Subject: Telepresence robot for schools

Hello,

We sell classroom equipment from a catalogue. Schools ask us how a pupil who is ill at home can take part in lessons. We want a telepresence robot: a tablet on a pole on a wheeled base, which the pupil drives over Wi-Fi and whose tablet can be nodded up and down from home. We expect to sell 800 a year.

The school adds its own tablet, 130 to 230 mm high as it stands, 7 to 10 mm thick and up to 0.6 kg. Looking straight ahead, its camera should be at least 0.9 m up, to face seated pupils. Nothing should rise above 1.2 m. The view must reach 70 degrees up and 30 down. Please feed the tablet at least 0.5 A from a USB-A socket.

It should last ten hours on a charge, reach 2 km/h and cross 15 mm thresholds. Floors are dusty and wet-mopped. It must stay standing when switched off. Teachers carry it upstairs, so 12 kg at most with the tablet. Allow 220 N for a lift by the pole and 150 N for a knock on the side of the base. Pupils will push the screen by hand, and that must break nothing. Where rigid moving parts close on each other, 25 mm must stay open for fingers, as in ISO 13854.

It must use our present dock, which gives 19.5 V at 2 A through two sprung contacts, 148 mm apart and 28 mm above the floor. The dock's cheeks take a base 280 mm wide. Keep the base under 420 mm long. Our control computer is 85 by 56 mm, with M2.5 holes on 58 by 49.

The catalogue price will be about 1,900 euros without the tablet, so parts and labour should stay near 750.

We assemble here and have a small machine shop. Regular suppliers do castings, forgings, moulded plastics and rubber, sheet metal, welding, extrusions, printing, woodwork, coatings and circuit boards.

Kind regards

# The design

**What a school day asks**

1. **Energy.** The computer draws 4.5 W, the tablet's supply 4.1 W and the other electronics 1.3 W. The drives take 12 W for about a quarter of the time. That is 13 W on average, or 130 Wh in ten hours.

2. **Loads.** I plan for 11.3 kg with a tablet, so 111 N. The pole must carry a 220 N lift and the base a 150 N knock. The heaviest tablet sets the nodding torque.

**Standing up with the power off**

3. **Two driven wheels and a castor.** A two-wheeled balancer would be shorter, but it falls when it is switched off. Three points stand unpowered, and two driven wheels also steer.

4. **Lead batteries.** Two sealed 12 V, 7.2 Ah blocks hold 173 Wh. About 136 Wh of that lies above the 11.5 V cut-off: 136 / 13 = 10.5 h. One block would last half as long. Lithium cells would save some 3 kg, but they cost more, and the 4.3 kg of lead is useful low down. The blocks lie between axle and castor.

5. **A pole that leans back.** Batteries and boards fill the middle of the base, so the pole's foot stands above the wheel motors. An upright pole there would put the head's hinge 20 mm ahead of the axle and leave less weight behind it to hold the tail down in braking. Leaning back by 17 degrees puts the hinge 166 mm behind the axle. The neck leans forward by 32 degrees and brings the screen back over the base.

6. **Pole section.** The tube is 42 mm across with a 2 mm wall. The lift acts 103 mm behind the socket's mouth: 220 × 103 = 22,700 N mm. On the turned foot's 2,080 mm³ that is 11 MPa. Stiffness and room for the leads set the size, not strength.

**Rolling over a 15 mm threshold**

7. **Wheels of 130 mm on 100 rpm gearmotors.** π × 0.13 × 100 / 60 = 0.68 m/s, or 2.45 km/h. At a 15 mm step the axle load acts √(65² − 50²) = 41.5 mm behind the edge. With the mass centre over the batteries' middle the axle carries about 68 N, so each wheel needs 68 × 0.0415 / 2 = 1.41 N m. The drive allows 1.75 N m at its 3 A limit. From a standstill the tyre needs a friction coefficient of 0.83, so the pilot should take a short run-up.

8. **Separate wheel bearings.** A gearbox bush should not carry knocks. Each axle runs in two 6901 bearings, and the tyre's middle lies over the outer one.

9. **Skids.** Acetal runners beside the castor have 13 degree ramps in front and hang 5 mm off the floor, so the castor meets only the last 5 mm of the step. Nose skids touch the floor at about 21 degrees of forward tip. They also carry and insulate the dock contacts, at 148 mm spacing.

**A head that nods and gives way**

10. **Hinge at 705 mm.** A hinge right behind the tablet would need less torque, but it puts motor and drums behind the screen, at the top. With the low hinge the camera also moves about 0.14 m forward and 0.16 m down when it looks at the floor. The price is torque. A 230 mm tablet has its centre 0.33 m out: 0.6 × 9.81 × 0.33 = 1.9 N m. The neck adds about 0.8 N m (0.8 kg at an estimated 0.1 m). The 32 mm planetary motor gives 3 N m steadily.

11. **The motor is the hinge pin.** It lies in an aluminium cartridge clamped in the yoke on the pole, and the neck's fork turns on the cartridge in two 6707 bearings. A motor inside the pole would need a bevel or worm stage, with more play.

12. **A friction clutch.** Two faces with a coefficient of 0.35, a mean radius of 14.9 mm and 430 N give 4.5 N m. That is above the 2.7 N m load and below the gearbox's 6 N m peak. A magnet and an angle sensor read the true angle after a slip.

13. **Room for fingers.** The fork's throat is cut back so that 27 mm stays open to the pole's sleeve at the forward stop. Behind the hinge the fork runs 1.3 to 3.3 mm off the round knuckle, too close for a finger to enter. A soft hollow boot covers the throat.

14. **Tablet clamp.** A fixed jaw holds the lower edge and a sliding steel hook the upper one. The hook takes heights of 117 to 259 mm. Soft foam behind the tablet takes up thicknesses of 7 to 10 mm.

**Structure and skin at 800 a year**

15. **Sheet chassis.** Laser-cut, bent frames need no tools. Floor and frames are stainless, which stands mopping without a coating; the deck and castor bridge are aluminium.

16. **Formed shells, moulded rims.** Injection tools for two large shells would burden each robot, so the shells are vacuum formed from 3 mm ABS. The rims, which hide the trimmed side edges in slots, are small enough to mould.

17. **Leads inside.** Two flat leads rise through the pole from one plug. Four cores wind like a clock spring in the right drum, so nodding does not pull them.

**Making**
- Laser and brake: floor, frames, bridges, battery stop, grip. Laser without bending: deck, side panels, skids, clutch plates.
- Turned: axles, bearing housings, pole socket, cartridge, clutch hub, posts, neck cap.
- Milled: yoke, fork and jaw. The fork's bearing seats must line up, and a casting would still need that machining.
- Sawn and sized on the lathe: pole, neck tube.
- Moulded: rims, wheel hubs, tyres, knuckle covers, lens, drums, inlay, collar, holder.
- Bought: motors, batteries, bearings, castor, computer, switches, loudspeaker, connectors, fasteners.

**Assembly and service**
1. Build both side frames with skids, motors and axles.
2. Join them by the pole and castor bridges; fit the wheels.
3. Add the deck with its boards, the shells and the rims.
4. Build the mast on the bench. Drop it over the socket's pin, turn it 22 degrees, and tighten the pinch bolt through the right rim.
5. Plug in the mast from below, then screw up the battery tray and push in its plug.
6. Snap on the side panels and clamp the tablet.

For new batteries, pull the tray's plug and undo six screws.

**Check against the brief**

The legs, the obstacle sensors and the larger batteries named below are not in the model yet; the legs, the sensors and the choice of batteries hold up its release.
- Camera height: met, 0.98 m looking level with a 130 mm tablet.
- Overall height: met, 1.14 m at the top of the swing with a 230 mm tablet.
- View: met, 82 degrees up and 34 down.
- Tablet: heights and thicknesses met; 2.7 N m needed of 3, but the neck's 0.8 of that is an estimate and must be worked out from the masses as drawn.
- USB: met as planned, 5.25 V with a 0.7 A limit. At 0.5 A some 1.4 m of 26 AWG each way loses 0.19 V, which leaves 5.06 V. In a call a large tablet still discharges slowly.
- Ten hours: missed once the batteries age. New ones last 10.5 h as calculated, which is to be tested, and ageing will use up that margin. 9 Ah blocks of the same size would last 10.5 × 9 / 7.2 = 13.1 h when new, but they add some 0.8 kg: 11.4 + 0.8 = 12.2 kg, which is too heavy. Whether lighter frames make room for them or lithium cells replace them has to be worked out together with the legs.
- Speed: met at the rated 100 rpm, 2.45 km/h.
- Threshold: to be tested. The nose skids clear it by only 1 mm and the floor's screw heads by 0.8.
- Mopped, dusty floors: to be tested. The wheel bearings have only their own seals.
- Standing unpowered: met, with the mass centre over the batteries' middle, 92 mm behind the axle and at least 104 mm ahead of the castor's contact. There is no brake, so the wheels coast after a reset.
- Mass: met as modelled, 11.4 kg with the heaviest tablet. That leaves only 0.6 kg for legs and sensors; whether they keep to it is open.
- Lift by the pole: met in the pole, 11 MPa, or 16 if gripped at its top (220 × 152 / 2,080), against a yield of about 170; the joints are to be tested.
- Side knock: 150 N on a post's 66 mm² is 2.3 MPa; the rim and the side frame are to be tested.
- Pushing the screen: missed for a steady push. The clutch protects the gears. On the top edge of an upright 230 mm tablet it slips at about 16 N backward and 8 N forward, as the head's weight adds or takes some 1.6 N m ((4.5 ± 1.6) / 0.383). But less than 8 N there tips the robot sideways (111 × 75 / 1,090 = 7.6, once it leans on a tail runner), and 9 N forward rolls or rocks it. On the screen's middle, 12 N backward tips it before the clutch slips, if reversing has turned the castor forward (111 × 104 / 975 = 11.8). The dock's width limits the stance. So legs that clear a 15 mm threshold and leave fingers 25 mm must swing out past rims, nose and tail once it leaves the dock: each 100 mm of lever they add, when it leans on them, bears 111 × 100 / 1,090 = 10.2 N more. Pushes measured on pupils have to set their reach.
- Fingers: to be tested. Between the fork's throat and the pole's sleeve 28 mm stays open in the powered range and 27 at the forward stop, which leaves 2 for tolerances. Every 2 degrees there cost 1 mm: with stop and range 4 degrees further forward the view would reach 38 degrees down, but just 25.0 mm would stay open, with nothing to spare. The boot comes closer and folds.
- Dock: contacts and 280 mm width met. So is the supply: the charger gives 14.4 V × 2 A = 28.8 W, of the dock's 39 W. The pilot docks by eye. Stopping short of people and stairs is missed: sensors at both ends must see to it but let the robot creep into the dock; their range has to be worked out from its longest coast.
- Base length: met as modelled, 371 mm, which leaves just under 49 mm for the legs past nose and tail together; the measured pushes must show if that is enough.
- Computer: met, on four standoffs. Driving and nodding over its Wi-Fi are not shown: the control software has still to be written and tried.
- Cost: not costed; parts and labour must be priced against the 750 euros before release. Lead batteries, formed shells, untooled sheet parts and standard gearmotors serve it.

design.py (build123d, millimetres) builds the pieces and their assembly, and ends with product, the parts list, where each made piece names the folder of its shop programs. Its other words: bodies: what moves as one, the first standing still; joins: how the copies of a body hold; joints: a tree, each at 0 in the pose drawn; holds_by: the pair that keeps a setting, or hand, or load; flexible: thin and springy; stops: copies that meet at the end of a range; rolls: how it runs on the floor; cables: drawn only; order: each copy with the way it comes from, and how far; show: about six seconds of the product at work; along: threaded on before the wire is fixed; prop: only held or worked on; yearly: how many are made in a year; spec: the ratings, loads, sizes and flows of such a product; drives: what moves each axis; tools: tool points with their payload. Part 1 of 4:

FILE: design.py
"""Tablet telepresence robot: a two-wheeled barrel base, a leaning pole and a neck that nods.

It faces -y. Left and right are as a person in front of it sees them: left is -x.
"""
import math
from functools import cache

from build123d import *


# ---- Barrel: a crown, two flanks and a flat belly, drawn along x
BASE_W, BASE_L = 280, 370
BELLY_Z, TOP_Z = 18, 187
FLANK_R, FLANK_Y = 60, 75
SHELL_T, SHELL_X = 3, 126
SKIRT_Z = 35  # lower edge of both shells
TONGUE_T, TONGUE_L = 2, 4  # the shells' sides are routed to this for the rims' slots
SEAM_Y, SEAM_GAP, STRIP_L, STRIP_ANGLE, STRIP_T = 70, 0.4, 236, 8, 2
SHIELD_ROWS = [(200, -69, 67), (150, -109, 69), (95, -130, 72)]  # height, nose, half width at the back
SHIELD_BACK, SHIELD_EDGE_R = 55, 4.5
SHIELD_TOP_Y, SHIELD_TOP_Z, SHIELD_TOP_R = -38, 193, 250
POLE_HOLE_D = 47
TAIL_HALF, TAIL_DRAFT, TAIL_CORNER_R, TAIL_EDGE_R = 98, 4.5, 35, 8
TAIL_SLOPE, TAIL_END_Z, TAIL_SCREW_X, TAIL_SCREW_Y = 32, 61, 56, 208
PANEL_Y = 135  # row of buttons and lamps on the tail
BUTTON_XS, LAMP_XS = (-50, 50), (-18, 0, 18)
BUTTON_D, LAMP_D = 12, 8
RIM_ROWS = [(122.3, -0.8), (127, -0.7), (139.5, 3.5)]  # x and inset of the bevelled rim
RIM_WALL, RIM_PLAY, RIM_LEAD_IN, KEY_HOLE_D = 2.2, 0.3, 1.2, 25
RIM_RIB_ANGLES = (30, 55, 80, 100, 125, 150)
SIDE_PANEL_T, SIDE_PANEL_INSET = 3, 10
PRY_NOTCH, PRY_WINDOW = (18, 5), (20, 12)  # in the panel's lower edge and in the rim behind it
POSTS = [(-109, 102), (0, 128), (109, 102)]  # y and z of the rim's screws
POST_D, POST_L, POST_FOOT_D, POST_FOOT_T, POST_THREAD = 10, 44.5, 20, 4, 10
POST_SEAT, MAGNET_D, MAGNET_H = 2.5, 8, 4

# ---- Chassis
SHEET, BEND_R = 1.5, 1.5
FRAME_X, FRAME_T, FRAME_R, FOOT_X, FOOT_SCREW_X = 80, 2, 2, 96.5, 90
FOOT_Y, FOOT_SCREW_YS = 70, (-55, 0, 55)
FLOOR_X, WELL_Y, RAMP_X, REAR_RAMP_X, RAMP_ANGLE, RAMP_L = 121, 4, 66, 90.5, 25, 35
STOP_X, STOP_W, STOP_L, STOP_FOOT, STOP_PLAY = 52, 28, 15, 17, 5
END_STOP_YS, END_STOP_W, END_STOP_L, END_STOP_PLAY, END_STOP_ROOM = (26, 94), 16, 5, 0.5, (20, 22)  # the room is for the brake's die
STRAP_X, STRAP_W, STRAP_T, STRAP_BAR, STRAP_LAP = 34, 16, 1.5, 5, 60
BATTERY = (151, 65, 94)  # 12 V 7.2 Ah lead block with 6.35 blades
BATTERY_FRONT, TERMINAL_X, TERMINAL_Y, TERMINAL_H, TERMINAL_ROOM = -20, 70, 22, 5.6, (56, 78)
TERMINAL_WINDOWS = [(-20, 8), (26, 72), (91.5, 110)]  # in the deck, from and to in y
CRIMP_AT, FUSE, FUSE_SEAT = (-10, -3), (10.9, 3.8, 8.7), 4  # low-profile mini blade fuse
GUARD, GUARD_X = (118, 14, 1), 49.5
TRAY_SOCKET, TRAY_SOCKET_AT, TRAY_PLUG = (12, 12, 18), (123, 66), (9.6, 9.6, 20)
PAD, PAD_GAP = (80, 24, 6.4), 4.5  # the foam is squeezed by 30 %
LEDGE_Y, DECK_SCREW_YS = (17, 100), (28, 84)
DECK_Y, DECK_T = (-14, 100), 3
BRIDGE_T, BRIDGE_R, BRIDGE_L, BRIDGE_H = 3, 4, 72, 28
BRIDGE_TAB, BRIDGE_SCREWS = 6, [(-19, 18), (19, 18)]
MAST_SOCKET, MAST_SOCKET_AT, MAST_PLUG = (25, 9, 16), (50, -24), (22, 6.6, 16)
CASTOR_Y, CASTOR_BRIDGE_Y, CASTOR_SCREW_YS, CASTOR_SCREW_Z, EAR_W, EAR_L = 171, (143, 193), (153, 183), 64, 20, 19
CASTOR_D, CASTOR_W, CASTOR_WHEEL_W, CASTOR_H, CASTOR_TRAIL = 60, 54, 18.5, 79, 22
CASTOR_PLATE, CASTOR_PLATE_T, CASTOR_HOLES = 42, 2, 32
STANDOFF_H, PCB_T = 8, 1.6
CLIP_H, CLIP_AT, LOOM_CLIP_AT = 5, (65, 4), (87, 52)
SIDE_PAD_AT, DECK_PAD_X, THERMISTOR = (53, 96), 13, (5, 24, 1)
COMPUTER, COMPUTER_AT, COMPUTER_HOLES = (56, 85), (-46, 38), (49, 58)
POWER_BOARD, POWER_BOARD_AT, POWER_BOARD_HOLES = (70, 104), (18, 40), (62, 92)

# ---- Skids on the frames' inner faces; points are y and z
SKID_T, SKID_R = 12, 2
NOSE_Y, NOSE_Z, NOSE_SCREWS = (-102, -82), (16, 38, 54, 82), [(-102, 50), (-108, 72)]
RUNNER = [(113, 17), (165, 5), (177, 5), (222, 17), (222, 24), (193, 53), (135, 53), (113, 30)]
RUNNER_SCREWS = [(148, 44), (182, 44)]
CONTACT_Z, CONTACT_D, CONTACT_H, CONTACT_SHANK_D, CONTACT_STUD, CONTACT_RELIEF = 28, 10, 2.5, 7, 7, 1.5

# ---- Wheel drives; lengths count outward from the side frame's inner face
WHEEL_D, WHEEL_Y, RIM_D, TYRE_W, TYRE_AT = 130, -47, 118, 21, 18
GEARBOX_D, GEARBOX_L, GEARBOX_OFF, GEARBOX_RING, MOTOR_L = 37, 26.5, 7, 31, 72
MOTOR_BOSS, MOTOR_SHAFT_D, MOTOR_SHAFT_L, MOTOR_FLAT = (12, 6), 6, 21.5, 2.5
MOTOR_SCREW_ANGLES = (30, 150, 210, 330)
HOUSING_D, HOUSING_FLANGE_D, HOUSING_FLANGE_T, HOUSING_PCD = 30, 68, 6, 58
HOUSING_SCREW_ANGLES = (30, 150, 270)
HOUSING_RECESS_D, HOUSING_RECESS_H, HOUSING_FLOOR, HOUSING_LIP_D, HOUSING_END = 48, 1.9, 6.5, 21, 34
WHEEL_BEARING, WHEEL_BEARING_AT = (12, 24, 6), 19  # 6901
CLIP_GROOVE_D, CLIP_GROOVE_W = 25.2, 1.3  # DIN 472, bore 24
AXLE_START, AXLE_COLLAR_D, AXLE_HEX, AXLE_THREAD, GRUB_AT = 7, 15.5, 10, 14, 13
INSERT_D, INSERT_L, INSERT_HEX, INSERT_HEX_AT = 15, 15, 17, (37, 42.5)
HUB_WALL, HUB_WEB, HUB_BOSS_D, HUB_END = 2.8, 35.5, 24, 44

# ---- Pole and tilt joint; lengths count from the tilt axis
AXIS_Y, AXIS_Z, POLE_LEAN, NECK_LEAN = 119, 705, 17, 32
TUBE_D, TUBE_WALL = 42, 2
TUBE_SEAT_D, POLE_FOOT_D, TUBE_PLAY = 38.6, 41.5, 0.1  # the extruded tubes are sized on the lathe where they fit
POLE_TOP, POLE_FOOT, POLE_SCREWS = 34, 631, (57, 68)
SOCKET_D, SOCKET_L, SOCKET_FLOOR, SOCKET_FLANGE_D, SOCKET_FLANGE_T = 50, 82, 4, 74, 7.5
SOCKET_PCD, SOCKET_PILOT_D, SOCKET_WAY_D = 62, 38, 32
SOCKET_BAND, SOCKET_BOLT_AT, SOCKET_BOLT_SEAT, SOCKET_NOTCH = (66, 16), (26, 64), 8, 9  # the band that carries the pinch bolt
SOCKET_SLIT, SOCKET_SAW_D, SOCKET_SAW_END = 2, 80, (55, 50)
BAYONET_PIN, BAYONET_AT, BAYONET_SLOT, BAYONET_MOUTH, BAYONET_TURN = (5, 8), 10, 5.2, 7.5, 22
SPIGOT_L, SPIGOT_THREAD, WAY_D, WAY_X = 40, 7.5, 16, 10  # the way lies off centre in the fork only
OUTLET_D, LEAD_FLOOR = 8, -20.5  # the gauge's lead leaves the yoke by a hole, the motor's by a channel
YOKE_R, YOKE_X, WAIST_Y, WAIST_Z, WAIST_R = 22, 20.9, 11, (-31, -17), 3.2
THRUST_WASHER, WASHER_SPIGOT_D, WASHER_SPIGOT = (37, 47, 1), 36.9, 0.6
TILT_RANGE, OVERTRAVEL = (-70, 46), 2  # the stops lie so far beyond the controller's range
STOP_PIN, STOP_PIN_R, STOP_PIN_ANGLE, STOP_LUG_R = (4, 14), 25.8, 22, 28  # the angle rises from the fork's back
KNUCKLE_R, KNUCKLE_X, KNUCKLE_WALL, SLEEVE_D, SLEEVE_L = 31, 20, 2.2, 50, 50
COVER_SCREW_X, COVER_SCREW_Z, COVER_SCREW_SEAT, INSERT_HOLE_L = 13.5, -24.5, 14, 6
GAUGE_DIP, GAUGE_FACE, GAUGE_BOARD, GAUGE_BOARD_T = 13, 19.5, (36, 28), 1
GAUGE_SCREWS, GAUGE_THREAD = [(-13, 11), (13, 11)], 10
GAUGE_BODY, GAUGE_TIP = (28, 17), (6, 9)  # the lit battery
GAUGE_BARS, GAUGE_ROW, GAUGE_DOT_D, GAUGE_DOT_DEPTH = 5, 5, 4, 0.4
CHEEK_R, CHEEK_X, BOSS_D, BOSS_END = 32, (22, 29), 53.4, 42
CHEEK_CHAMFER = 1.5
CHEEK_LEAD_IN, SADDLE_BACK, SADDLE_ANGLE, SADDLE_GAP, SADDLE_END = 1.5, 25, 40, 1.3, 8  # the saddle joins the cheeks behind the neck's axis
THROAT_Y, THROAT_Z, THROAT_R, NECK_FOOT = 12, 55.5, 10, 57  # at the forward stop the fork's throat leaves a finger 27 to the sleeve
NOTCH_W, CHANNEL_Z, RISER_X, RISER_D, COIL_X, COIL_R, TIE_X = 6, 26, 20.5, 8, 45.5, (16.5, 24.5), 50.5  # the neck lead's way over the joint
TILT_BEARING, TILT_BEARING_AT, SHOULDER_D = (35, 44, 5), 23.5, 41  # 6707
CARTRIDGE_X, CARTRIDGE_BORE, CARTRIDGE_WALL, CARTRIDGE_HEAD_D = (-32, 34), 32.2, 3, 38
CARTRIDGE_SLOT_AT, CARTRIDGE_SLOT_W = 9, 12
CLAMP_X, CLAMP_Y, CLAMP_SEAT, CLAMP_SLIT = 7, 22, -3.5, (-8, -7)  # two M3 at 0.8 N m shut the yoke on the cartridge, which then holds 28 N m
TILT_GEARBOX, TILT_CAN, TILT_PILOT, TILT_PCD = (32, 43), (28, 39.5), (18, 2), 26
TILT_SHAFT_D, TILT_SHAFT_L, TILT_SHOULDER_D, KEY_W, KEY_TOP = 8, 21, 10, 2, 4.8
CLUTCH_AT, CLUTCH_D, CLUTCH_FLANGE, CLUTCH_SLEEVE_D, CLUTCH_L, CLUTCH_FLATS = 32.5, 40, 5.5, 16, 22.5, 14
LINING_T, PLATE_T, LUG_W, LUG_PLAY, LUG_ROOT, LUG_R, LUG_SLOT = 1, 2, 10, 0.04, 21, 26, 4
SPRING_T, SPRING_H = 0.8, 1.55  # each nut is set until the neck slips at 4.5 N m, a quarter under the gearbox's peak: 430 N, 0.3 under the free height
DRUM_D, DRUM_AT, DRUM_END, DRUM_WALL, DRUM_DRAFT, DRUM_EDGE_R = 58, 29.3, 70.5, 2, 0.7, 3
DRUM_DISC_D, DRUM_DISC_T, DRUM_RECESS = 48, 2, 1.5
DRUM_BAND, DRUM_STEP = 7, 0.4
FORK_BUSH = (5, NOTCH_W - 0.05, 3)
SENSOR_MAGNET, SENSOR_AT, SENSOR_D, TAB_Y = (6, 6), 56.5, 28, 11.5

# ---- Neck and head
COLLAR_D, COLLAR_Z, COLLAR_SKIRT_D, COLLAR_SKIRT_Z = 50, (32.4, 59), 54, 37
COLLAR_WALL = 1.5
NECK_TOP, NECK_SCREWS, CAP_SCREWS = 216, (68, 88), (200, 210)
INLAY_FROM, INLAY_W, INLAY_T, GRILLE_L, GRILLE_PITCH = 118, 25, 1.5, 50, 3.6
SPEAKER, SPEAKER_H, SPEAKER_Y = (40, 20), 5, 15.5
CAP_D, CAP_BORE, CAP_SPIGOT, CAP_MEET, CAP_SCREW_X, CAP_SCREW_Z = 44, 20, 22, 29, 17, -4
USB_AT, USB_BODY, USB_BEZEL, USB_SEAT, USB_EARS = 20, (9, 16), (13, 35, 1.5), 19, 27
TABLET_LEAN, TABLET, SCREEN = 12, (238, 9, 165), (211, 127)
HOLDER_W, HOLDER_H, HOLDER_Y, HOLDER_WALL, CAP_ON_HOLDER = 60, 118, (10.5, 21), 2.5, 23
JAW_W, JAW_Z, JAW_LIP, JAW_SCREW_X, JAW_SCREW_Z, JAW_THREAD = 106, (-7, 3), 3, 26, -4, 11
GRIP_W, GRIP_L, GRIP_T, GRIP_R, GRIP_Y, GRIP_LIP_Y, GRIP_LIP = 26, 160, 2, 2, 14, -0.3, 4
GRIP_SLOT, GRIP_BOLT_Z, GRIP_NECK, GRIP_BOSS_D = (8, 156), 108, 5, 11.6  # the slot counts down from the hook
GRIP_SLOT_W = 5.8  # powder coated, it still passes the square of a DIN 603 M5 bolt
RUBBER_T = 1
GRIP_PAD_T, GRIP_PAD_GAP, BACK_PAD, BACK_PAD_AT = 3, 2, (50, 12, 12), (21.3, 70)


def sin(degrees):
    return math.sin(math.radians(degrees))


def cos(degrees):
    return math.cos(math.radians(degrees))


def tan(degrees):
    return math.tan(math.radians(degrees))


# ---- Sizes and frames that follow from those above
FLANK_Z = BELLY_Z + FLANK_R
RISE = TOP_Z - FLANK_Z - FLANK_R
CROWN_R = FLANK_R + (FLANK_Y**2 + RISE**2) / (2 * RISE)
CROWN_Z = TOP_Z - CROWN_R
TAIL_END = BASE_L - FLANK_Y - FLANK_R
FLOOR_Z = BELLY_Z + SHEET
BEND_OUT = BEND_R + SHEET
FRAME_OUT = FRAME_X + FRAME_T
DECK_Z = FLOOR_Z + BATTERY[2] + PAD_GAP
BOARD_Z = DECK_Z + STANDOFF_H
BATTERY_YS = [BATTERY_FRONT + BATTERY[1] * k for k in (0.5, 1.5)]
PANEL_X = BASE_W / 2 - SIDE_PANEL_T
SKID_X = FRAME_X - SKID_T / 2
CONTACT_SHANK_L = NOSE_Y[1] - NOSE_Y[0] + 0.3
SEAT_AT = WHEEL_BEARING_AT + 2 * WHEEL_BEARING[2]
AXLE_HEX_FROM, AXLE_END = SEAT_AT - 0.2, SEAT_AT + INSERT_L - 0.5
TUBE_BORE = TUBE_D - 2 * TUBE_WALL
SPIGOT_D, SOCKET_BORE = TUBE_SEAT_D - TUBE_PLAY, POLE_FOOT_D + TUBE_PLAY
STEM_D = COLLAR_D - 2 * COLLAR_WALL - TUBE_PLAY
CARTRIDGE_D, TILT_FACE = TILT_BEARING[0] - 0.02, CARTRIDGE_X[0] + CARTRIDGE_WALL
DRUM_SCREW_X = CLUTCH_AT + CLUTCH_FLANGE / 2
DRUM_L = DRUM_END - DRUM_AT
DRUM_FLOOR = DRUM_L - DRUM_RECESS - DRUM_WALL
HEAD_ANGLE = NECK_LEAN + TABLET_LEAN
GRILLE_AT = INLAY_FROM + GRILLE_L / 2

POLE = Location((0, AXIS_Y, AXIS_Z), (-POLE_LEAN, 0, 0))
NECK = Location((0, AXIS_Y, AXIS_Z), (NECK_LEAN, 0, 0))
SOCKET = POLE * Pos(0, 0, -POLE_FOOT - SOCKET_FLOOR)
SADDLE = Rot(-SADDLE_ANGLE, 0, 0)
GAUGE_ON_YOKE = Rot(GAUGE_DIP, 0, 0) * Location(Plane.XZ.offset(GAUGE_FACE))
CAP_FACE = Pos(0, 0, CAP_MEET) * Rot(-HEAD_ANGLE, 0, 0)
HEAD = NECK * Pos(0, 0, NECK_TOP) * CAP_FACE * Pos(0, -HOLDER_Y[1], -CAP_ON_HOLDER)
TAIL_TOP = Location((0, TAIL_END, TAIL_END_Z), (-TAIL_SLOPE, 0, 0))
PANEL = TAIL_TOP * Pos(0, (PANEL_Y - TAIL_END) / cos(TAIL_SLOPE), 0)
SEAM = Location((0, SEAM_Y, CROWN_Z + math.sqrt(CROWN_R**2 - SEAM_Y**2)), (-POLE_LEAN, 0, 0))
STRIP = Location((0, 0, CROWN_Z), (-math.degrees(math.asin(SEAM_Y / CROWN_R)), 0, 0))
CASTOR = Location((0, CASTOR_Y, CASTOR_H), (0, 0, 90))
MAST_CONNECTOR = SOCKET * Pos(*MAST_SOCKET_AT)
UP = (Align.CENTER, Align.CENTER, Align.MIN)
DOWN = (Align.CENTER, Align.CENTER, Align.MAX)
SIDES = (-1, 1)
BACK, FRONT, UNDER = Rot(-90, 0, 0), Rot(90, 0, 0), Rot(180, 0, 0)  # turn z to +y, -y and -z


def outward(side, x, y=0, z=0):
    """A frame at side * x whose z points away from the robot's middle and whose y points up."""
    return Location(Plane((side * x, y, z), x_dir=(0, side, 0), z_dir=(side, 0, 0)))


def drive(side, out=0):
    return outward(side, FRAME_X + out, WHEEL_Y, WHEEL_D / 2)


def motor_place(side):
    return drive(side) * Rot(0, 0, -90 * side)


def ring(diameter, angles, centre=(0, 0)):
    return [(centre[0] + diameter / 2 * cos(a), centre[1] + diameter / 2 * sin(a)) for a in angles]


def tangent(corner, radius, turn):
    """Where a line from a corner touches a circle about the origin."""
    angle = math.atan2(corner[1], corner[0]) + turn * math.acos(radius / math.hypot(*corner))
    return radius * math.cos(angle), radius * math.sin(angle)


def corners(size, centre=(0, 0)):
    return [(centre[0] + i * size[0] / 2, centre[1] + j * size[1] / 2) for i in SIDES for j in SIDES]


def point(place, x=0, y=0, z=0):
    return tuple((place * Pos(x, y, z)).position)


def way(place, x, y, z):
    return tuple(Vector(point(place, x, y, z)) - place.position)


MOTOR_HOLES = ring(GEARBOX_RING, MOTOR_SCREW_ANGLES, (0, -GEARBOX_OFF))
HOUSING_HOLES = ring(HOUSING_PCD, HOUSING_SCREW_ANGLES)
SOCKET_HOLES = ring(SOCKET_PCD, (45, 135, 225, 315))
TILT_HOLES = ring(TILT_PCD, (45, 135, 225, 315))
BRIDGE_HOLES = [point(SOCKET, 0, y, z)[1:] for y, z in BRIDGE_SCREWS]
CASTOR_BOLTS = corners((CASTOR_HOLES, CASTOR_HOLES), (0, CASTOR_Y))
BATTERY_BACK, LID_Z = BATTERY_FRONT + 2 * BATTERY[1], FLOOR_Z + BATTERY[2]
STOP_ROOTS = BATTERY_FRONT - STRAP_T - BEND_OUT, BATTERY_BACK + STRAP_T - BEND_R
STOP_TOPS = FLOOR_Z + BEND_OUT + STOP_L, FLOOR_Z + BEND_R + STOP_L
STOP_SCREWS = [(side * STOP_X, STOP_ROOTS[0] - STOP_FOOT / 2) for side in SIDES]
TERMINALS = [Pos(TERMINAL_X, y + pole * TERMINAL_Y, LID_Z + TERMINAL_H) for y in BATTERY_YS for pole in SIDES]
CLIPS = [SOCKET * Pos(side * CLIP_AT[0], CLIP_AT[1]) for side in SIDES] + [Pos(*LOOM_CLIP_AT, DECK_Z + DECK_T)]
TRAY_CONNECTOR = outward(1, FRAME_OUT, *TRAY_SOCKET_AT)
PINCH_BOLT = outward(1, SOCKET_BOLT_SEAT, *SOCKET_BOLT_AT)
CONTACTS = [Pos(side * SKID_X, NOSE_Y[0], CONTACT_Z) * FRONT for side in SIDES]
TAIL_SCREWS = [TAIL_TOP * Pos(side * TAIL_SCREW_X, (TAIL_SCREW_Y - TAIL_END) / cos(TAIL_SLOPE), 0) for side in SIDES]
DECK_PAD_Y = sum(BATTERY_YS) / 2
THERMISTOR_PLACE = Pos(-DECK_PAD_X, DECK_PAD_Y + (PAD[0] - THERMISTOR[1]) / 2, LID_Z)
COMPUTER_POSTS = corners(COMPUTER_HOLES, (0, -10))
BOARD_POSTS = [(COMPUTER_AT[0] + x, COMPUTER_AT[1] + y) for x, y in COMPUTER_POSTS], corners(POWER_BOARD_HOLES, POWER_BOARD_AT)
DRUM_SCREW_WAYS = (BACK, UNDER)
STOP_PIN_AT, = ring(2 * STOP_PIN_R, [STOP_PIN_ANGLE])
CLAMP_SCREWS = [Pos(side * CLAMP_X, CLAMP_Y, CLAMP_SEAT) for side in SIDES]
GAUGE_BAR_XS = [GAUGE_BODY[0] / GAUGE_BARS * (bar + 0.5) - (GAUGE_BODY[0] + GAUGE_TIP[0]) / 2 for bar in range(GAUGE_BARS)]


# ---- Shapes that several pieces use
def turned(*profile):
    """A body of revolution about z, from points (diameter, z)."""
    with BuildPart() as body:
        with BuildSketch(Plane.XZ):
            Polygon(*[(d / 2, z) for d, z in profile], align=None)
        revolve(axis=Axis.Z)
    return body.part


def washer(bore, outside, thickness):
    with BuildPart() as body:
        Cylinder(outside / 2, thickness, align=UP)
        Hole(bore / 2)
    return body.part


def pad(length, width, thickness, radius=1):
    with BuildPart() as body:
        with BuildSketch():
            RectangleRounded(length, width, radius)
        extrude(amount=thickness)
    return body.part


def flange(start, toward, up, width, leg, angle=90, t=SHEET, r=BEND_R):
    """A bend and its leg. start: the middle of the line where the sheet's inner face begins to curve."""
    with BuildPart() as body:
        with BuildSketch(Plane(Vector(start) + Vector(up) * r, x_dir=toward, z_dir=Vector(toward).cross(Vector(up)))):
            with BuildLine():
                ends = []
                for radius in (r, r + t):
                    arc = CenterArc((0, 0), radius, -90, angle)
                    ends.append(Line(arc @ 1, arc @ 1 + Vector(cos(angle), sin(angle)) * leg) @ 1)
                Line(*ends)
                Line((0, -r), (0, -r - t))
            make_face()
        extrude(amount=width / 2, both=True)
    return body.part


def barrel_outline(inset=0):
    flank, reach = FLANK_R - inset, (CROWN_R - inset) / (CROWN_R - FLANK_R)
    y, z = FLANK_Y * reach, CROWN_Z + (FLANK_Z - CROWN_Z) * reach
    with BuildSketch() as outline:
        with BuildLine():
            ThreePointArc((y, z), (0, TOP_Z - inset), (-y, z))
            for side in SIDES:
                ThreePointArc((side * y, z), (side * (FLANK_Y + flank), FLANK_Z), (side * FLANK_Y, BELLY_Z + inset))
            Line((-FLANK_Y, BELLY_Z + inset), (FLANK_Y, BELLY_Z + inset))
        make_face()
    return outline.sketch


def barrel_loft(*rows):
    """The barrel's outline through rows of (x, inset)."""
    with BuildPart() as body:
        for x, inset in rows:
            with BuildSketch(Plane.YZ.offset(x)):
                add(barrel_outline(inset))
        loft(ruled=True)
    return body.part


def barrel(inset, half):
    with BuildPart() as body:
        with BuildSketch(Plane.YZ):
            add(barrel_outline(inset))
        extrude(amount=half, both=True)
    return body.part


@cache
def shield(inset):
    """The prow that the pole passes through."""
    with BuildPart() as body:
        for z, nose, half in SHIELD_ROWS:
            with BuildSketch(Plane.XY.offset(z)):
                with BuildLine():
                    tip, end = nose + 1.2 * inset, half - 1.05 * inset
                    pull = tip - (SHIELD_BACK - tip) / 3
                    Bezier((-end, SHIELD_BACK), (-0.62 * end, pull), (0.62 * end, pull), (end, SHIELD_BACK))
                    Line((end, SHIELD_BACK), (-end, SHIELD_BACK))
                make_face()
        loft()
        with Locations(Location((0, SHIELD_TOP_Y, SHIELD_TOP_Z - SHIELD_TOP_R), (0, 90, 0))):
            Cylinder(SHIELD_TOP_R - inset, BASE_W, mode=Mode.INTERSECT)
        top = body.faces().filter_by(GeomType.CYLINDER).sort_by(SortBy.AREA)[-1]
        fillet(top.edges().sort_by(SortBy.LENGTH)[-1], SHIELD_EDGE_R - inset)
    return body.part


@cache
def tail(inset, bottom=SKIRT_Z - 5):
    """The fairing over the castor."""
    with BuildPart() as body:
        with BuildSketch(Plane.XY.offset(bottom)):
            grow = (SKIRT_Z - bottom) * tan(TAIL_DRAFT) - inset
            RectangleRounded(2 * (TAIL_HALF + grow), 2 * (TAIL_END + grow), TAIL_CORNER_R + grow)
        extrude(amount=TOP_Z - bottom - 15, taper=TAIL_DRAFT)
        split(bisect_by=Plane(TAIL_TOP).offset(-inset), keep=Keep.BOTTOM)
        split(bisect_by=Plane.XZ.offset(-90), keep=Keep.BOTTOM)
        top = body.faces().sort_by(Axis((0, 0, 0), way(TAIL_TOP, 0, 0, 1))).filter_by(Plane(TAIL_TOP))[-1]
        fillet(top.edges().sort_by(Axis.Y)[1:], TAIL_EDGE_R - inset)
    return body.part


def shell(hump, keep):
    with BuildPart() as body:
        add(barrel(0, SHELL_X - TONGUE_L))
        add(barrel(SHELL_T - TONGUE_T, SHELL_X))
        add(hump(0))
        add(barrel(SHELL_T, SHELL_X + 1), mode=Mode.SUBTRACT)
        add(hump(SHELL_T), mode=Mode.SUBTRACT)
        split(bisect_by=Plane.XY.offset(SKIRT_Z))
        split(bisect_by=Plane(SEAM * FRONT).offset(SEAM_GAP / 2 * (1 if keep == Keep.TOP else -1)), keep=keep)
    return body.part


# ---- Skin of the base
def make_front_shell():
    with BuildPart() as front:
        add(shell(shield, Keep.TOP))
        with Locations(SOCKET * Pos(0, 0, SOCKET_L)):
            Cylinder(POLE_HOLE_D / 2, 40, align=UP, mode=Mode.SUBTRACT)
    return front.part


REAR_HOLES = [(PANEL * Pos(x, 0, 0), d + 0.2) for xs, d in ((BUTTON_XS, BUTTON_D), (LAMP_XS, LAMP_D)) for x in xs]
REAR_HOLES += [(place, 4.5) for place in TAIL_SCREWS]


def make_rear_shell():
    with BuildPart() as rear:
        add(shell(tail, Keep.BOTTOM))
        for place, diameter in REAR_HOLES:
            with Locations(place):
                Cylinder(diameter / 2, 4 * SHELL_T, mode=Mode.SUBTRACT)
    return rear.part


def make_seam_strip():
    """Bonded under the rear shell's edge; the front shell laps over it."""
    with BuildPart() as strip:
        with BuildSketch(Plane.YZ):
            Circle(CROWN_R - SHELL_T)
            Circle(CROWN_R - SHELL_T - STRIP_T, mode=Mode.SUBTRACT)
            Polygon((0, 0), *ring(2 * CROWN_R, [90 + side * STRIP_ANGLE / 2 for side in SIDES]), align=None, mode=Mode.INTERSECT)
        extrude(amount=STRIP_L / 2, both=True)
    return strip.part


def rim_room(wall):
    """The hollow of the side rim behind a wall of that thickness."""
    (_, _), (_, lip), (face, edge) = RIM_ROWS
    step, web = SHELL_X + RIM_PLAY, PANEL_X - wall
    slope = (edge - lip) / (face - RIM_ROWS[1][0])
    return barrel_loft((step - 1, lip + wall - slope), (web, lip + wall + slope * (web - step)))


def make_side_rim():
    with BuildPart() as rim:
        add(barrel_loft(*RIM_ROWS))
        edge, rebate = RIM_ROWS[0][0], SHELL_T - TONGUE_T - RIM_PLAY
        add(barrel_loft((edge, rebate - 0.4), (edge + RIM_LEAD_IN, rebate), (SHELL_X + RIM_PLAY, rebate + 0.1)), mode=Mode.SUBTRACT)  # rebate for the shells' tongues
        add(rim_room(RIM_WALL), mode=Mode.SUBTRACT)
        add(barrel_loft((PANEL_X, SIDE_PANEL_INSET - 0.3), (PANEL_X + 4, SIDE_PANEL_INSET - 0.5)), mode=Mode.SUBTRACT)
        web, foot = PANEL_X - RIM_WALL / 2, FRAME_OUT + POST_L
        with BuildPart():  # ribs hold the shells out against the rebate
            with BuildSketch(Plane.YZ.offset(web)):
                for centre, radius, angles in [((0, CROWN_Z), CROWN_R, RIM_RIB_ANGLES), ((FLANK_Y, FLANK_Z), FLANK_R, (-5, -35)), ((-FLANK_Y, FLANK_Z), FLANK_R, (185, 215))]:
                    for angle in angles:
                        with Locations(Location((*ring(2 * radius - 12, [angle], centre)[0], 0), (0, 0, angle))):
                            Rectangle(13, 1.6)
            extrude(amount=edge + 0.5 - web, taper=0.7)
            add(rim_room(RIM_WALL / 2), mode=Mode.INTERSECT)
            with BuildPart(mode=Mode.SUBTRACT):
                add(barrel_loft((SHELL_X - 4, -3), (SHELL_X + RIM_PLAY, -3)))
                add(barrel_loft((edge, SHELL_T + 2 * RIM_LEAD_IN), (edge + 2, SHELL_T + RIM_PLAY), (SHELL_X + 1, SHELL_T + RIM_PLAY - 0.1)), mode=Mode.SUBTRACT)
        for y, z in POSTS:
            with Locations(outward(1, foot, y, z)):
                add(turned((0, 0), (12.4, 0), (12.8, web - foot), (0, web - foot)))
                add(turned((0, -1), (4.5, -1), (4.5, POST_SEAT), (8.6, POST_SEAT), (9, 12), (0, 12)), mode=Mode.SUBTRACT)
        with BuildSketch(Plane.YZ.offset(PANEL_X)):
            with Locations((0, BELLY_Z + SIDE_PANEL_INSET + PRY_WINDOW[1] / 2)):  # a nail hooks behind the panel here
                RectangleRounded(*PRY_WINDOW, 3)
            with Locations(point(SOCKET * PINCH_BOLT)[1:]):  # the pole's pinch bolt is seen and turned through here
                Circle(KEY_HOLE_D / 2)
        extrude(amount=-RIM_WALL - 0.1, mode=Mode.SUBTRACT)
    return rim.part


def make_side_panel():
    with BuildPart() as panel:
        with BuildSketch():
            add(barrel_outline(SIDE_PANEL_INSET))
            with Locations((0, BELLY_Z + SIDE_PANEL_INSET)):
                RectangleRounded(PRY_NOTCH[0], 2 * PRY_NOTCH[1], 3, mode=Mode.SUBTRACT)
        extrude(amount=SIDE_PANEL_T)
    return panel.part


def make_post():
    """Carries a rim; its wide foot spreads a knock over the side frame."""
    with BuildPart() as post:
        add(turned((0, 0), (POST_FOOT_D, 0), (POST_FOOT_D, POST_FOOT_T), (POST_D, POST_FOOT_T + (POST_FOOT_D - POST_D) / 2), (POST_D, POST_L - 0.3), (POST_D - 0.6, POST_L), (0, POST_L)))
        with Locations(Pos(0, 0, POST_L), UNDER):
            Cylinder(4 / 2, POST_THREAD, align=DOWN, mode=Mode.SUBTRACT)  # M4
    return post.part


# ---- Skids
def nose_outline():
    (front, back), (toe, chin, knee, top) = NOSE_Y, NOSE_Z
    with BuildSketch() as outline:
        with Locations((-FLANK_Y, FLANK_Z)):  # this edge backs the front shell
            Circle(FLANK_R - SHELL_T - 0.5)
        Polygon((back, chin), (back, knee), (front + 4, top), (-BASE_L, top), (-BASE_L, chin), align=None, mode=Mode.INTERSECT)
        Polygon((front, toe), (back - 4, toe), (back, toe + 4), (back, chin), (front, chin), align=None)
        fillet(outline.vertices(), SKID_R)
    return outline.sketch


def runner_outline():
    with BuildSketch() as outline:
        Polygon(*RUNNER, align=None)
        fillet(outline.vertices(), 2 * SKID_R)
    return outline.sketch


def skid(outline, screws=()):
    with BuildPart() as body:
        with BuildSketch(Plane.YZ):
            add(outline)
        extrude(amount=SKID_T / 2, both=True)
        for y, z in screws:
            with Locations(outward(1, 0, y, z)):
                Cylinder(4.5 / 2, SKID_T, mode=Mode.SUBTRACT)
    return body.part


def make_nose_skid():
    """Its toe stops a forward tip at 21 degrees, while the weight still lies behind the axle. It also insulates a charging contact."""
    with BuildPart() as nose:
        add(skid(nose_outline(), NOSE_SCREWS))
        with Locations(Pos(0, NOSE_Y[0], CONTACT_Z) * FRONT):
            Cylinder(CONTACT_SHANK_D / 2, CONTACT_SHANK_L, align=DOWN, mode=Mode.SUBTRACT)
    return nose.part


def make_tail_runner():
    """Its 13 degree ramp lifts the tail on to a 15 mm threshold, so that the castor meets only the last 5."""
    return skid(runner_outline(), RUNNER_SCREWS)


def make_charging_contact():
    """The shank is knurled and pressed in. It is longer than the skid, so the nut clamps the terminal on brass alone."""
    shank, shoulder, end = CONTACT_SHANK_D + 0.06, -CONTACT_SHANK_L, -CONTACT_SHANK_L - CONTACT_STUD
    return turned((0, end), (3, end), (4, end + 0.5), (4, shoulder - CONTACT_RELIEF), (3, shoulder - CONTACT_RELIEF), (3, shoulder), (shank - 0.6, shoulder), (shank, shoulder + 0.6),
                  (shank, 0), (CONTACT_D, 0), (CONTACT_D, CONTACT_H - 1), (CONTACT_D - 2, CONTACT_H), (0, CONTACT_H))


# ---- Chassis
def strap_slots(top):
    """Through an upright stop, under a bar that the straps go round."""
    with BuildPart() as slots:
        with BuildSketch(Plane.XZ):
            with Locations([(side * STRAP_X, top - STRAP_BAR - STRAP_T) for side in SIDES]):
                SlotCenterToCenter(STRAP_W, 2 * STRAP_T)
        extrude(amount=BASE_L, both=True)
    return slots.part


def make_floor():
    """The batteries' tray: it drops out with them when its six screws are undone."""
    rear_stop, end_stop = STOP_ROOTS[1], BATTERY[0] / 2 + END_STOP_PLAY - BEND_R
    with BuildPart() as floor:
        with BuildSketch(Plane.XY.offset(BELLY_Z)):
            Rectangle(2 * FOOT_X, 2 * FLANK_Y)
            with Locations((0, (WELL_Y + FLANK_Y) / 2)):
                Rectangle(2 * FLOOR_X, FLANK_Y - WELL_Y)
            Rectangle(2 * end_stop, rear_stop, align=(Align.CENTER, Align.MIN))
            with Locations([(side * (end_stop + END_STOP_ROOM[0] / 2), END_STOP_YS[0]) for side in SIDES]):  # frees the front pair of end stops
                Rectangle(*END_STOP_ROOM, mode=Mode.SUBTRACT)
            with Locations(STOP_SCREWS):  # the front stop is set against the batteries
                SlotCenterToCenter(STOP_PLAY, 4.5, rotation=90, mode=Mode.SUBTRACT)
            with Locations([(side * FOOT_SCREW_X, y) for side in SIDES for y in FOOT_SCREW_YS]):
                Circle(4.5 / 2, mode=Mode.SUBTRACT)
            with Locations([(0, y) for y in BATTERY_YS]):  # air for the batteries
                RectangleRounded(110, 38, 10, mode=Mode.SUBTRACT)
        extrude(amount=SHEET)
        for side in SIDES:
            add(flange((side * STRAP_X, rear_stop, FLOOR_Z), (0, 1, 0), (0, 0, 1), STOP_W, STOP_L))  # stops behind the batteries and at their ends
            for y in END_STOP_YS:
                add(flange((side * end_stop, y, FLOOR_Z), (side, 0, 0), (0, 0, 1), END_STOP_W, END_STOP_L))
        add(strap_slots(STOP_TOPS[1]), mode=Mode.SUBTRACT)
        add(flange((0, -FLANK_Y, FLOOR_Z), (0, -1, 0), (0, 0, 1), 2 * RAMP_X, RAMP_L, RAMP_ANGLE))
        for side in SIDES:
            add(flange((side * (FLOOR_X + REAR_RAMP_X) / 2, FLANK_Y, FLOOR_Z), (0, 1, 0), (0, 0, 1), FLOOR_X - REAR_RAMP_X, RAMP_L, RAMP_ANGLE))
    return floor.part


def make_battery_stop():
    root, width = STOP_ROOTS[0], 2 * STOP_X + STOP_W
    with BuildPart() as stop:
        with BuildSketch(Plane.XY.offset(FLOOR_Z)):
            with Locations((0, root)):
                Rectangle(width, STOP_FOOT, align=(Align.CENTER, Align.MAX))
            with Locations(STOP_SCREWS):
                Circle(5.4 / 2, mode=Mode.SUBTRACT)  # clinch nuts M4
        extrude(amount=SHEET)
        add(flange((0, root, FLOOR_Z + SHEET), (0, 1, 0), (0, 0, 1), width, STOP_L))
        add(strap_slots(STOP_TOPS[0]), mode=Mode.SUBTRACT)
    return stop.part


def make_right_frame():
    low, high, end = FLOOR_Z + FRAME_T + FRAME_R, DECK_Z - FRAME_T - FRAME_R, CASTOR_BRIDGE_Y[1]
    with BuildPart() as frame:
        with BuildSketch(Plane.YZ.offset(FRAME_X)) as wall:
            Polygon((-FOOT_Y - 4, low), (112, low), (127, 36), (end, 36), (end, 77), (118, high), (11, high), (11, 140), (-92, 140), (-120, 107), (-120, 60), (-104, 38), align=None)
            fillet(wall.vertices().filter_by(lambda v: v.Y > low + 0.1), 5)
            with Locations((55, 58)):
                RectangleRounded(90, 44, 10, mode=Mode.SUBTRACT)
            with Locations([Pos(*point(SOCKET, 0, side * (BRIDGE_L - BRIDGE_TAB) / 2, -BRIDGE_T / 2)[1:]) * Rot(0, 0, -POLE_LEAN) for side in SIDES]):
                Rectangle(BRIDGE_TAB + 0.2, BRIDGE_T + 0.2, mode=Mode.SUBTRACT)  # the pole bridge's tabs set the mast's lean
            with Locations(TRAY_SOCKET_AT):
                Rectangle(TRAY_SOCKET[0] + 0.3, TRAY_SOCKET[1] + 0.3, mode=Mode.SUBTRACT)
            holes = [((WHEEL_Y, WHEEL_D / 2), MOTOR_BOSS[0] + 0.3)]
            holes += [(at, 5.4) for at in NOSE_SCREWS + RUNNER_SCREWS]
            holes += [(point(motor_place(1), x, y)[1:], 3.4) for x, y in MOTOR_HOLES]
            holes += [(point(drive(1), x, y)[1:], 5.4) for x, y in HOUSING_HOLES]
            holes += [(at, 5.5) for at in BRIDGE_HOLES]
            holes += [(at, 4.5) for at in POSTS + [(y, CASTOR_SCREW_Z) for y in CASTOR_SCREW_YS]]
            for at, diameter in holes:
                with Locations(at):
                    Circle(diameter / 2, mode=Mode.SUBTRACT)
        extrude(amount=FRAME_T)
        leg = FOOT_X - FRAME_OUT - FRAME_R
        add(flange((FRAME_OUT, 0, low), (0, 0, -1), (1, 0, 0), 2 * FOOT_Y, leg, t=FRAME_T, r=FRAME_R))
        add(flange((FRAME_OUT, sum(LEDGE_Y) / 2, high), (0, 0, 1), (1, 0, 0), LEDGE_Y[1] - LEDGE_Y[0], leg, t=FRAME_T, r=FRAME_R))
        with Locations([(FOOT_SCREW_X, y, FLOOR_Z) for y in FOOT_SCREW_YS] + [(FOOT_SCREW_X, y, DECK_Z) for y in DECK_SCREW_YS]):
            Cylinder(5.4 / 2, 4 * FRAME_T, mode=Mode.SUBTRACT)  # clinch nuts M4
    return frame.part


def make_left_frame():
    with BuildPart() as frame:
        add(mirror(make_right_frame(), Plane.YZ, mode=Mode.PRIVATE))
    return frame.part


def make_pole_bridge():
    half, cheek = FRAME_X - BRIDGE_T - BRIDGE_R, BRIDGE_L - 2 * (BRIDGE_TAB + BRIDGE_T)
    with BuildPart() as bridge:
        with BuildSketch() as plan:
            Rectangle(2 * half, BRIDGE_L)
            with Locations([(0, side * (BRIDGE_L - BRIDGE_TAB) / 2) for side in SIDES]):
                Rectangle(2 * FRAME_OUT - 0.4, BRIDGE_TAB)
            chamfer(plan.vertices().filter_by(lambda v: abs(v.X) > FRAME_X), 0.6)
            Circle(SOCKET_PILOT_D / 2, mode=Mode.SUBTRACT)
            with Locations(SOCKET_HOLES):
                Circle(5.5 / 2, mode=Mode.SUBTRACT)
            with Locations(MAST_SOCKET_AT):
                Rectangle(MAST_SOCKET[0] + 0.3, MAST_SOCKET[1] + 0.3, mode=Mode.SUBTRACT)
        extrude(amount=-BRIDGE_T)
        for side in SIDES:
            add(flange((side * half, 0, 0), (side, 0, 0), (0, 0, 1), cheek, BRIDGE_H - BRIDGE_R, t=BRIDGE_T, r=BRIDGE_R))
        with Locations([outward(1, 0, y, z) for y, z in BRIDGE_SCREWS]):
            Cylinder(6.4 / 2, 3 * FRAME_X, mode=Mode.SUBTRACT)  # clinch nuts M5
    return bridge.part


def make_castor_bridge():
    """Its two ears lie under the tail's slope and carry the rear shell."""
    half, front = FRAME_X - BRIDGE_T - BRIDGE_R, CASTOR_BRIDGE_Y[0]
    corner = TAIL_END - (CASTOR_H + BRIDGE_T + SHELL_T / cos(TAIL_SLOPE) - TAIL_END_Z) / tan(TAIL_SLOPE)
    back = corner - (BRIDGE_R + BRIDGE_T) * tan(TAIL_SLOPE / 2)
    with BuildPart() as bridge:
        with BuildSketch(Plane.XY.offset(CASTOR_H)):
            with Locations((0, front)):
                Rectangle(2 * half, back - front, align=(Align.CENTER, Align.MIN))
            with Locations(CASTOR_BOLTS):
                Circle(4.5 / 2, mode=Mode.SUBTRACT)
        extrude(amount=BRIDGE_T)
        for side in SIDES:
            add(flange((side * half, (front + back) / 2, CASTOR_H), (side, 0, 0), (0, 0, -1), back - front, 19, t=BRIDGE_T, r=BRIDGE_R))
            add(flange((side * TAIL_SCREW_X, back, CASTOR_H), (0, 1, 0), (0, 0, -1), EAR_W, EAR_L, TAIL_SLOPE, BRIDGE_T, BRIDGE_R))
        with Locations([outward(1, 0, y, CASTOR_SCREW_Z) for y in CASTOR_SCREW_YS]):
            Cylinder(5.4 / 2, 3 * FRAME_X, mode=Mode.SUBTRACT)  # clinch nuts M4
        with Locations(TAIL_SCREWS):
            Cylinder(5.4 / 2, 2 * (SHELL_T + BRIDGE_T), align=DOWN, mode=Mode.SUBTRACT)  # clinch nuts M4
    return bridge.part


def make_deck():
    with BuildPart() as deck:
        with BuildSketch() as plan:
            for half, front in ((FRAME_X - 3.5, DECK_Y[0]), (FOOT_X, LEDGE_Y[0])):
                with Locations((0, (front + DECK_Y[1]) / 2)):
                    Rectangle(2 * half, DECK_Y[1] - front)
            for (front, back), end in zip(TERMINAL_WINDOWS, (FOOT_X + 1, TERMINAL_ROOM[1], FOOT_X + 1)):
                with Locations((TERMINAL_ROOM[0], front)):  # room for the battery terminals and their fuses
                    Rectangle(end - TERMINAL_ROOM[0], back - front, align=(Align.MIN, Align.MIN), mode=Mode.SUBTRACT)
            fillet(plan.vertices(), 3)
            with Locations([(side * FOOT_SCREW_X, y) for side in SIDES for y in DECK_SCREW_YS]):
                Circle(4.5 / 2, mode=Mode.SUBTRACT)
            with Locations(BOARD_POSTS[0] + BOARD_POSTS[1]):
                Circle(4.2 / 2, mode=Mode.SUBTRACT)  # clinch standoffs
        extrude(amount=DECK_T)
    return deck.part


def make_battery_pad():
    return pad(*PAD, 3)


def make_lead_guard():
    """Lines the deck and its edges above the battery leads."""
    return pad(*GUARD, 3)


BAYONET = Pos(0, -SOCKET_D / 2, SOCKET_FLOOR + BAYONET_AT) * FRONT
BAYONET_HOLE = BAYONET_PIN[0] - 0.02


def make_pole_socket():
    """The pole drops over the pin and is turned to the end of its slot; the pinch bolt, which stays in its thread, then shuts the slit."""
    bore, pilot, low = SOCKET_BORE, SOCKET_PILOT_D - 0.3, 0.5 - BRIDGE_T
    with BuildPart() as socket:
        add(turned((SOCKET_WAY_D, low), (pilot - 1, low), (pilot, low + 0.5), (pilot, 0), (SOCKET_FLANGE_D, 0), (SOCKET_FLANGE_D, SOCKET_FLANGE_T), (SOCKET_D, SOCKET_FLANGE_T),
                   (SOCKET_D, SOCKET_L - 1), (SOCKET_D - 2, SOCKET_L), (bore + 2, SOCKET_L), (bore, SOCKET_L - 1), (bore, SOCKET_FLOOR), (SOCKET_WAY_D, SOCKET_FLOOR)))
        with Locations((0, 0, SOCKET_BOLT_AT[1] - SOCKET_BAND[1] / 2)):
            add(washer(SOCKET_D, *SOCKET_BAND))
        with Locations(SOCKET_HOLES):
            Cylinder(5 / 2, SOCKET_FLANGE_T, align=UP, mode=Mode.SUBTRACT)  # M5
        with BuildSketch(Plane.YZ):
            with Locations(SOCKET_SAW_END):
                Circle(SOCKET_SAW_D / 2)
                Rectangle(SOCKET_SAW_D, SOCKET_L, align=(Align.CENTER, Align.MIN))
        extrude(amount=SOCKET_SLIT / 2, both=True, mode=Mode.SUBTRACT)
        with BuildSketch(Plane(PINCH_BOLT)):  # this notch leads the key to the bolt's head
            SlotCenterPoint((SOCKET_NOTCH, 0), (0, 0), SOCKET_NOTCH)
        extrude(amount=SOCKET_D, mode=Mode.SUBTRACT)
        with Locations(PINCH_BOLT):
            Cylinder(5.5 / 2, SOCKET_BOLT_SEAT, align=DOWN, mode=Mode.SUBTRACT)
            Cylinder(5 / 2, SOCKET_D, align=DOWN, mode=Mode.SUBTRACT)  # M5
        with Locations(BAYONET):
            Cylinder(BAYONET_HOLE / 2, 2 * BAYONET_PIN[1], mode=Mode.SUBTRACT)
    return socket.part


def pcb(size, holes, hole_d, thickness=PCB_T):
    with BuildPart() as board:
        with BuildSketch():
            RectangleRounded(*size, 2)
            with Locations(holes):
                Circle(hole_d / 2, mode=Mode.SUBTRACT)
        extrude(amount=thickness)
    return board.part


def make_power_board():
    return pcb(POWER_BOARD, corners(POWER_BOARD_HOLES), 3.2)


# ---- Wheel drive
def make_bearing_housing():
    """Its floor is bored H7 and centres on the gearbox's boss, so that axle and motor shaft are in line."""
    bore, pilot, flange_top, recess = WHEEL_BEARING[1], MOTOR_BOSS[0], FRAME_T + HOUSING_FLANGE_T, FRAME_T + HOUSING_RECESS_H
    with BuildPart() as housing:
        add(turned((HOUSING_RECESS_D, FRAME_T), (HOUSING_FLANGE_D, FRAME_T), (HOUSING_FLANGE_D, flange_top), (HOUSING_D, flange_top), (HOUSING_D, HOUSING_END - 0.5), (HOUSING_D - 1, HOUSING_END),
                   (bore + 1, HOUSING_END), (bore, HOUSING_END - 0.5), (bore, WHEEL_BEARING_AT), (HOUSING_LIP_D, WHEEL_BEARING_AT), (HOUSING_LIP_D, HOUSING_FLOOR), (pilot, HOUSING_FLOOR),
                   (pilot, recess + 0.4), (pilot + 0.8, recess), (HOUSING_RECESS_D, recess)))
        with Locations((0, 0, SEAT_AT)):
            Cylinder(CLIP_GROOVE_D / 2, CLIP_GROOVE_W, align=UP, mode=Mode.SUBTRACT)
        with Locations(HOUSING_HOLES):
            Hole(4.5 / 2)
        with Locations(Pos(0, 0, GRUB_AT) * BACK):  # the key reaches the grub screw here
            Cylinder(5 / 2, HOUSING_D, align=UP, mode=Mode.SUBTRACT)
    return housing.part


def hexagon(flats):
    with BuildSketch() as outline:
        RegularPolygon(flats / 2, 6, major_radius=False)
    return outline.sketch


def axle_blank():
    journal = WHEEL_BEARING[0] + 0.01  # m5
    return turned((0, AXLE_START), (AXLE_COLLAR_D - 1, AXLE_START), (AXLE_COLLAR_D, AXLE_START + 0.5), (AXLE_COLLAR_D, WHEEL_BEARING_AT), (journal, WHEEL_BEARING_AT),
                  (journal, AXLE_HEX_FROM - 0.5), (journal - 0.3, AXLE_HEX_FROM), (journal - 0.3, AXLE_END - 1), (journal - 2.3, AXLE_END), (0, AXLE_END))


def axle_hexagon():
    return hexagon(AXLE_HEX - 0.08)

def make_axle():
    with BuildPart() as axle:
        add(axle_blank())
        add(turned((0, 0), (MOTOR_SHAFT_D, 0), (MOTOR_SHAFT_D, MOTOR_SHAFT_L + 1), (0, MOTOR_SHAFT_L + 2.1)), mode=Mode.SUBTRACT)
        Hole(4.2 / 2)
        with Locations((0, 0, AXLE_END)):
            Cylinder(5 / 2, AXLE_THREAD, align=DOWN, mode=Mode.SUBTRACT)  # M5
        with BuildSketch(Plane.XY.offset(AXLE_HEX_FROM)):
            Circle(AXLE_COLLAR_D / 2)
            add(axle_hexagon(), mode=Mode.SUBTRACT)
        extrude(amount=INSERT_L, mode=Mode.SUBTRACT)
        with Locations(Pos(0, 0, GRUB_AT) * BACK):
            Cylinder(4 / 2, AXLE_COLLAR_D, align=UP, mode=Mode.SUBTRACT)  # M4
    return axle.part


def insert_outside():
    with BuildPart() as body:
        with Locations((0, 0, SEAT_AT)):
            Cylinder(INSERT_D / 2, INSERT_L, align=UP)
        with BuildSketch(Plane.XY.offset(INSERT_HEX_AT[0])):
            add(hexagon(INSERT_HEX))
        extrude(amount=INSERT_HEX_AT[1] - INSERT_HEX_AT[0])
    return body.part


def make_hub_insert():
    """Takes the torque on the axle's hexagon. The wheel's screw clamps it and both inner rings on the axle's collar, with no plastic between."""
    with BuildPart() as insert:
        add(insert_outside())
        with BuildSketch(Plane.XY.offset(SEAT_AT)):
            add(hexagon(AXLE_HEX))
        extrude(amount=INSERT_L, mode=Mode.SUBTRACT)
    return insert.part


HUB_LIP = TYRE_AT + TYRE_W


def make_wheel_hub():
    inside, face = RIM_D - 2 * HUB_WALL, HUB_WEB + HUB_WALL
    with BuildPart() as hub:
        add(turned((0, HUB_WEB), (inside - 0.4, HUB_WEB), (inside, TYRE_AT), (RIM_D - 0.45, TYRE_AT), (RIM_D, HUB_LIP), (RIM_D + 4, HUB_LIP),
                   (RIM_D + 3.9, HUB_LIP + 2), (inside, HUB_LIP + 2), (inside - 0.2, face), (HUB_BOSS_D + 0.3, face), (HUB_BOSS_D, HUB_END), (0, HUB_END)))
        with BuildSketch(Plane.XY.offset(face - 0.5)):
            with PolarLocations((inside + HUB_BOSS_D) / 4, 6):
                Rectangle((inside - HUB_BOSS_D) / 2 + 2, 1.8)
        extrude(amount=3, taper=1)
        add(insert_outside(), mode=Mode.SUBTRACT)
    return hub.part


def make_tyre():
    with BuildPart() as tyre:
        add(turned((RIM_D - 0.4, 0), (WHEEL_D, 0), (WHEEL_D, TYRE_W), (RIM_D + 0.05, TYRE_W)))
        fillet(tyre.edges().filter_by(GeomType.CIRCLE).group_by(SortBy.RADIUS)[-1], 4)
    return tyre.part


# ---- Pole and the fixed half of the tilt joint
def tube_seat(end, depth):
    """The corners of a bored end, from its mouth inward; the depth is negative at an upper end."""
    run_out = math.copysign(1, depth)
    return [(TUBE_SEAT_D, end), (TUBE_SEAT_D, end + depth + run_out), (TUBE_BORE, end + depth + 2 * run_out)]


def tube(section, screws):
    with BuildPart() as body:
        add(turned(*section))
        with Locations([Pos(0, 0, z) * BACK for z in screws]):
            Cylinder(4.5 / 2, TUBE_D, align=UP, mode=Mode.SUBTRACT)
    return body.part


POLE_STEP = SOCKET_L + 2 - SOCKET_FLOOR - POLE_FOOT
BAYONET_X = (POLE_FOOT_D + TUBE_BORE) / 4 * sin(BAYONET_TURN)


def bayonet_slot():
    """Seen from the front, with the pin's place of rest as its origin."""
    with BuildSketch() as slot:
        SlotCenterPoint((BAYONET_X / 2, 0), (0, 0), BAYONET_SLOT)
        with Locations((BAYONET_X, BAYONET_SLOT / 2)):
            RectangleRounded(BAYONET_MOUTH, 2 * BAYONET_AT, BAYONET_SLOT / 2, align=(Align.CENTER, Align.MAX))
    return slot.sketch


def make_pole():
    foot, step = -POLE_FOOT, POLE_STEP
    with BuildPart() as pole:
        add(tube([(TUBE_BORE, foot), (POLE_FOOT_D - 1.4, foot), (POLE_FOOT_D, foot + 0.7), (POLE_FOOT_D, step), (TUBE_D, step + 1), (TUBE_D, -POLE_TOP), *tube_seat(-POLE_TOP, -SPIGOT_L)],
                 [-s for s in POLE_SCREWS]))
        with BuildSketch(Plane.XZ):
            with Locations((0, foot + BAYONET_AT)):
                add(bayonet_slot())
        extrude(amount=TUBE_D, mode=Mode.SUBTRACT)
    return pole.part


def yoke_outline():
    with BuildSketch() as outline:
        Circle(STOP_LUG_R)
        with Locations(Rot(0, 0, GAUGE_DIP) * Pos(-GAUGE_FACE, 0)):
            Rectangle(10, 2 * STOP_LUG_R, align=(Align.MAX, Align.CENTER), mode=Mode.SUBTRACT)
        with Locations((0, WAIST_Z[1] - 1)):
            Rectangle(TUBE_D + 2, POLE_TOP + WAIST_Z[1] - 1, align=(Align.CENTER, Align.MAX))
        with Locations([(side * (WAIST_Y + 10), sum(WAIST_Z) / 2) for side in SIDES]):
            RectangleRounded(20, WAIST_Z[1] - WAIST_Z[0], WAIST_R, mode=Mode.SUBTRACT)
    return outline.sketch


def stop_way():
    """The arc in which the fork's pins run; its two flanks are the neck's end stops."""
    beyond = OVERTRAVEL - math.degrees(math.asin((WAIST_R - STOP_PIN[0] / 2) / STOP_PIN_R))
    first, last = (STOP_PIN_ANGLE + NECK_LEAN + POLE_LEAN + tilt + side * beyond for side, tilt in zip(SIDES, TILT_RANGE))
    with BuildSketch() as arc:
        Circle(STOP_LUG_R + 2)
        Circle(YOKE_R + WAIST_R, mode=Mode.SUBTRACT)
        Polygon((0, 0), *ring(4 * STOP_LUG_R, (first, (first + last) / 2, last)), align=None, mode=Mode.INTERSECT)
        offset(amount=WAIST_R)
    return arc.sketch


YOKE_ROUND = -21  # below this the yoke is as round as the pole


def spigot(length):
    return turned((0, 0), (SPIGOT_D, 0), (SPIGOT_D, length - 1), (SPIGOT_D - 2, length), (0, length))


def lead_channel():
    """Takes the motor's flat lead from the way to the cartridge's slot, with metal between it and the cover screw."""
    with BuildSketch() as channel:
        with Locations((0, LEAD_FLOOR)):
            RectangleRounded(CARTRIDGE_SLOT_W, CARTRIDGE_SLOT_W, WAIST_R, align=(Align.CENTER, Align.MIN))
    return channel.sketch
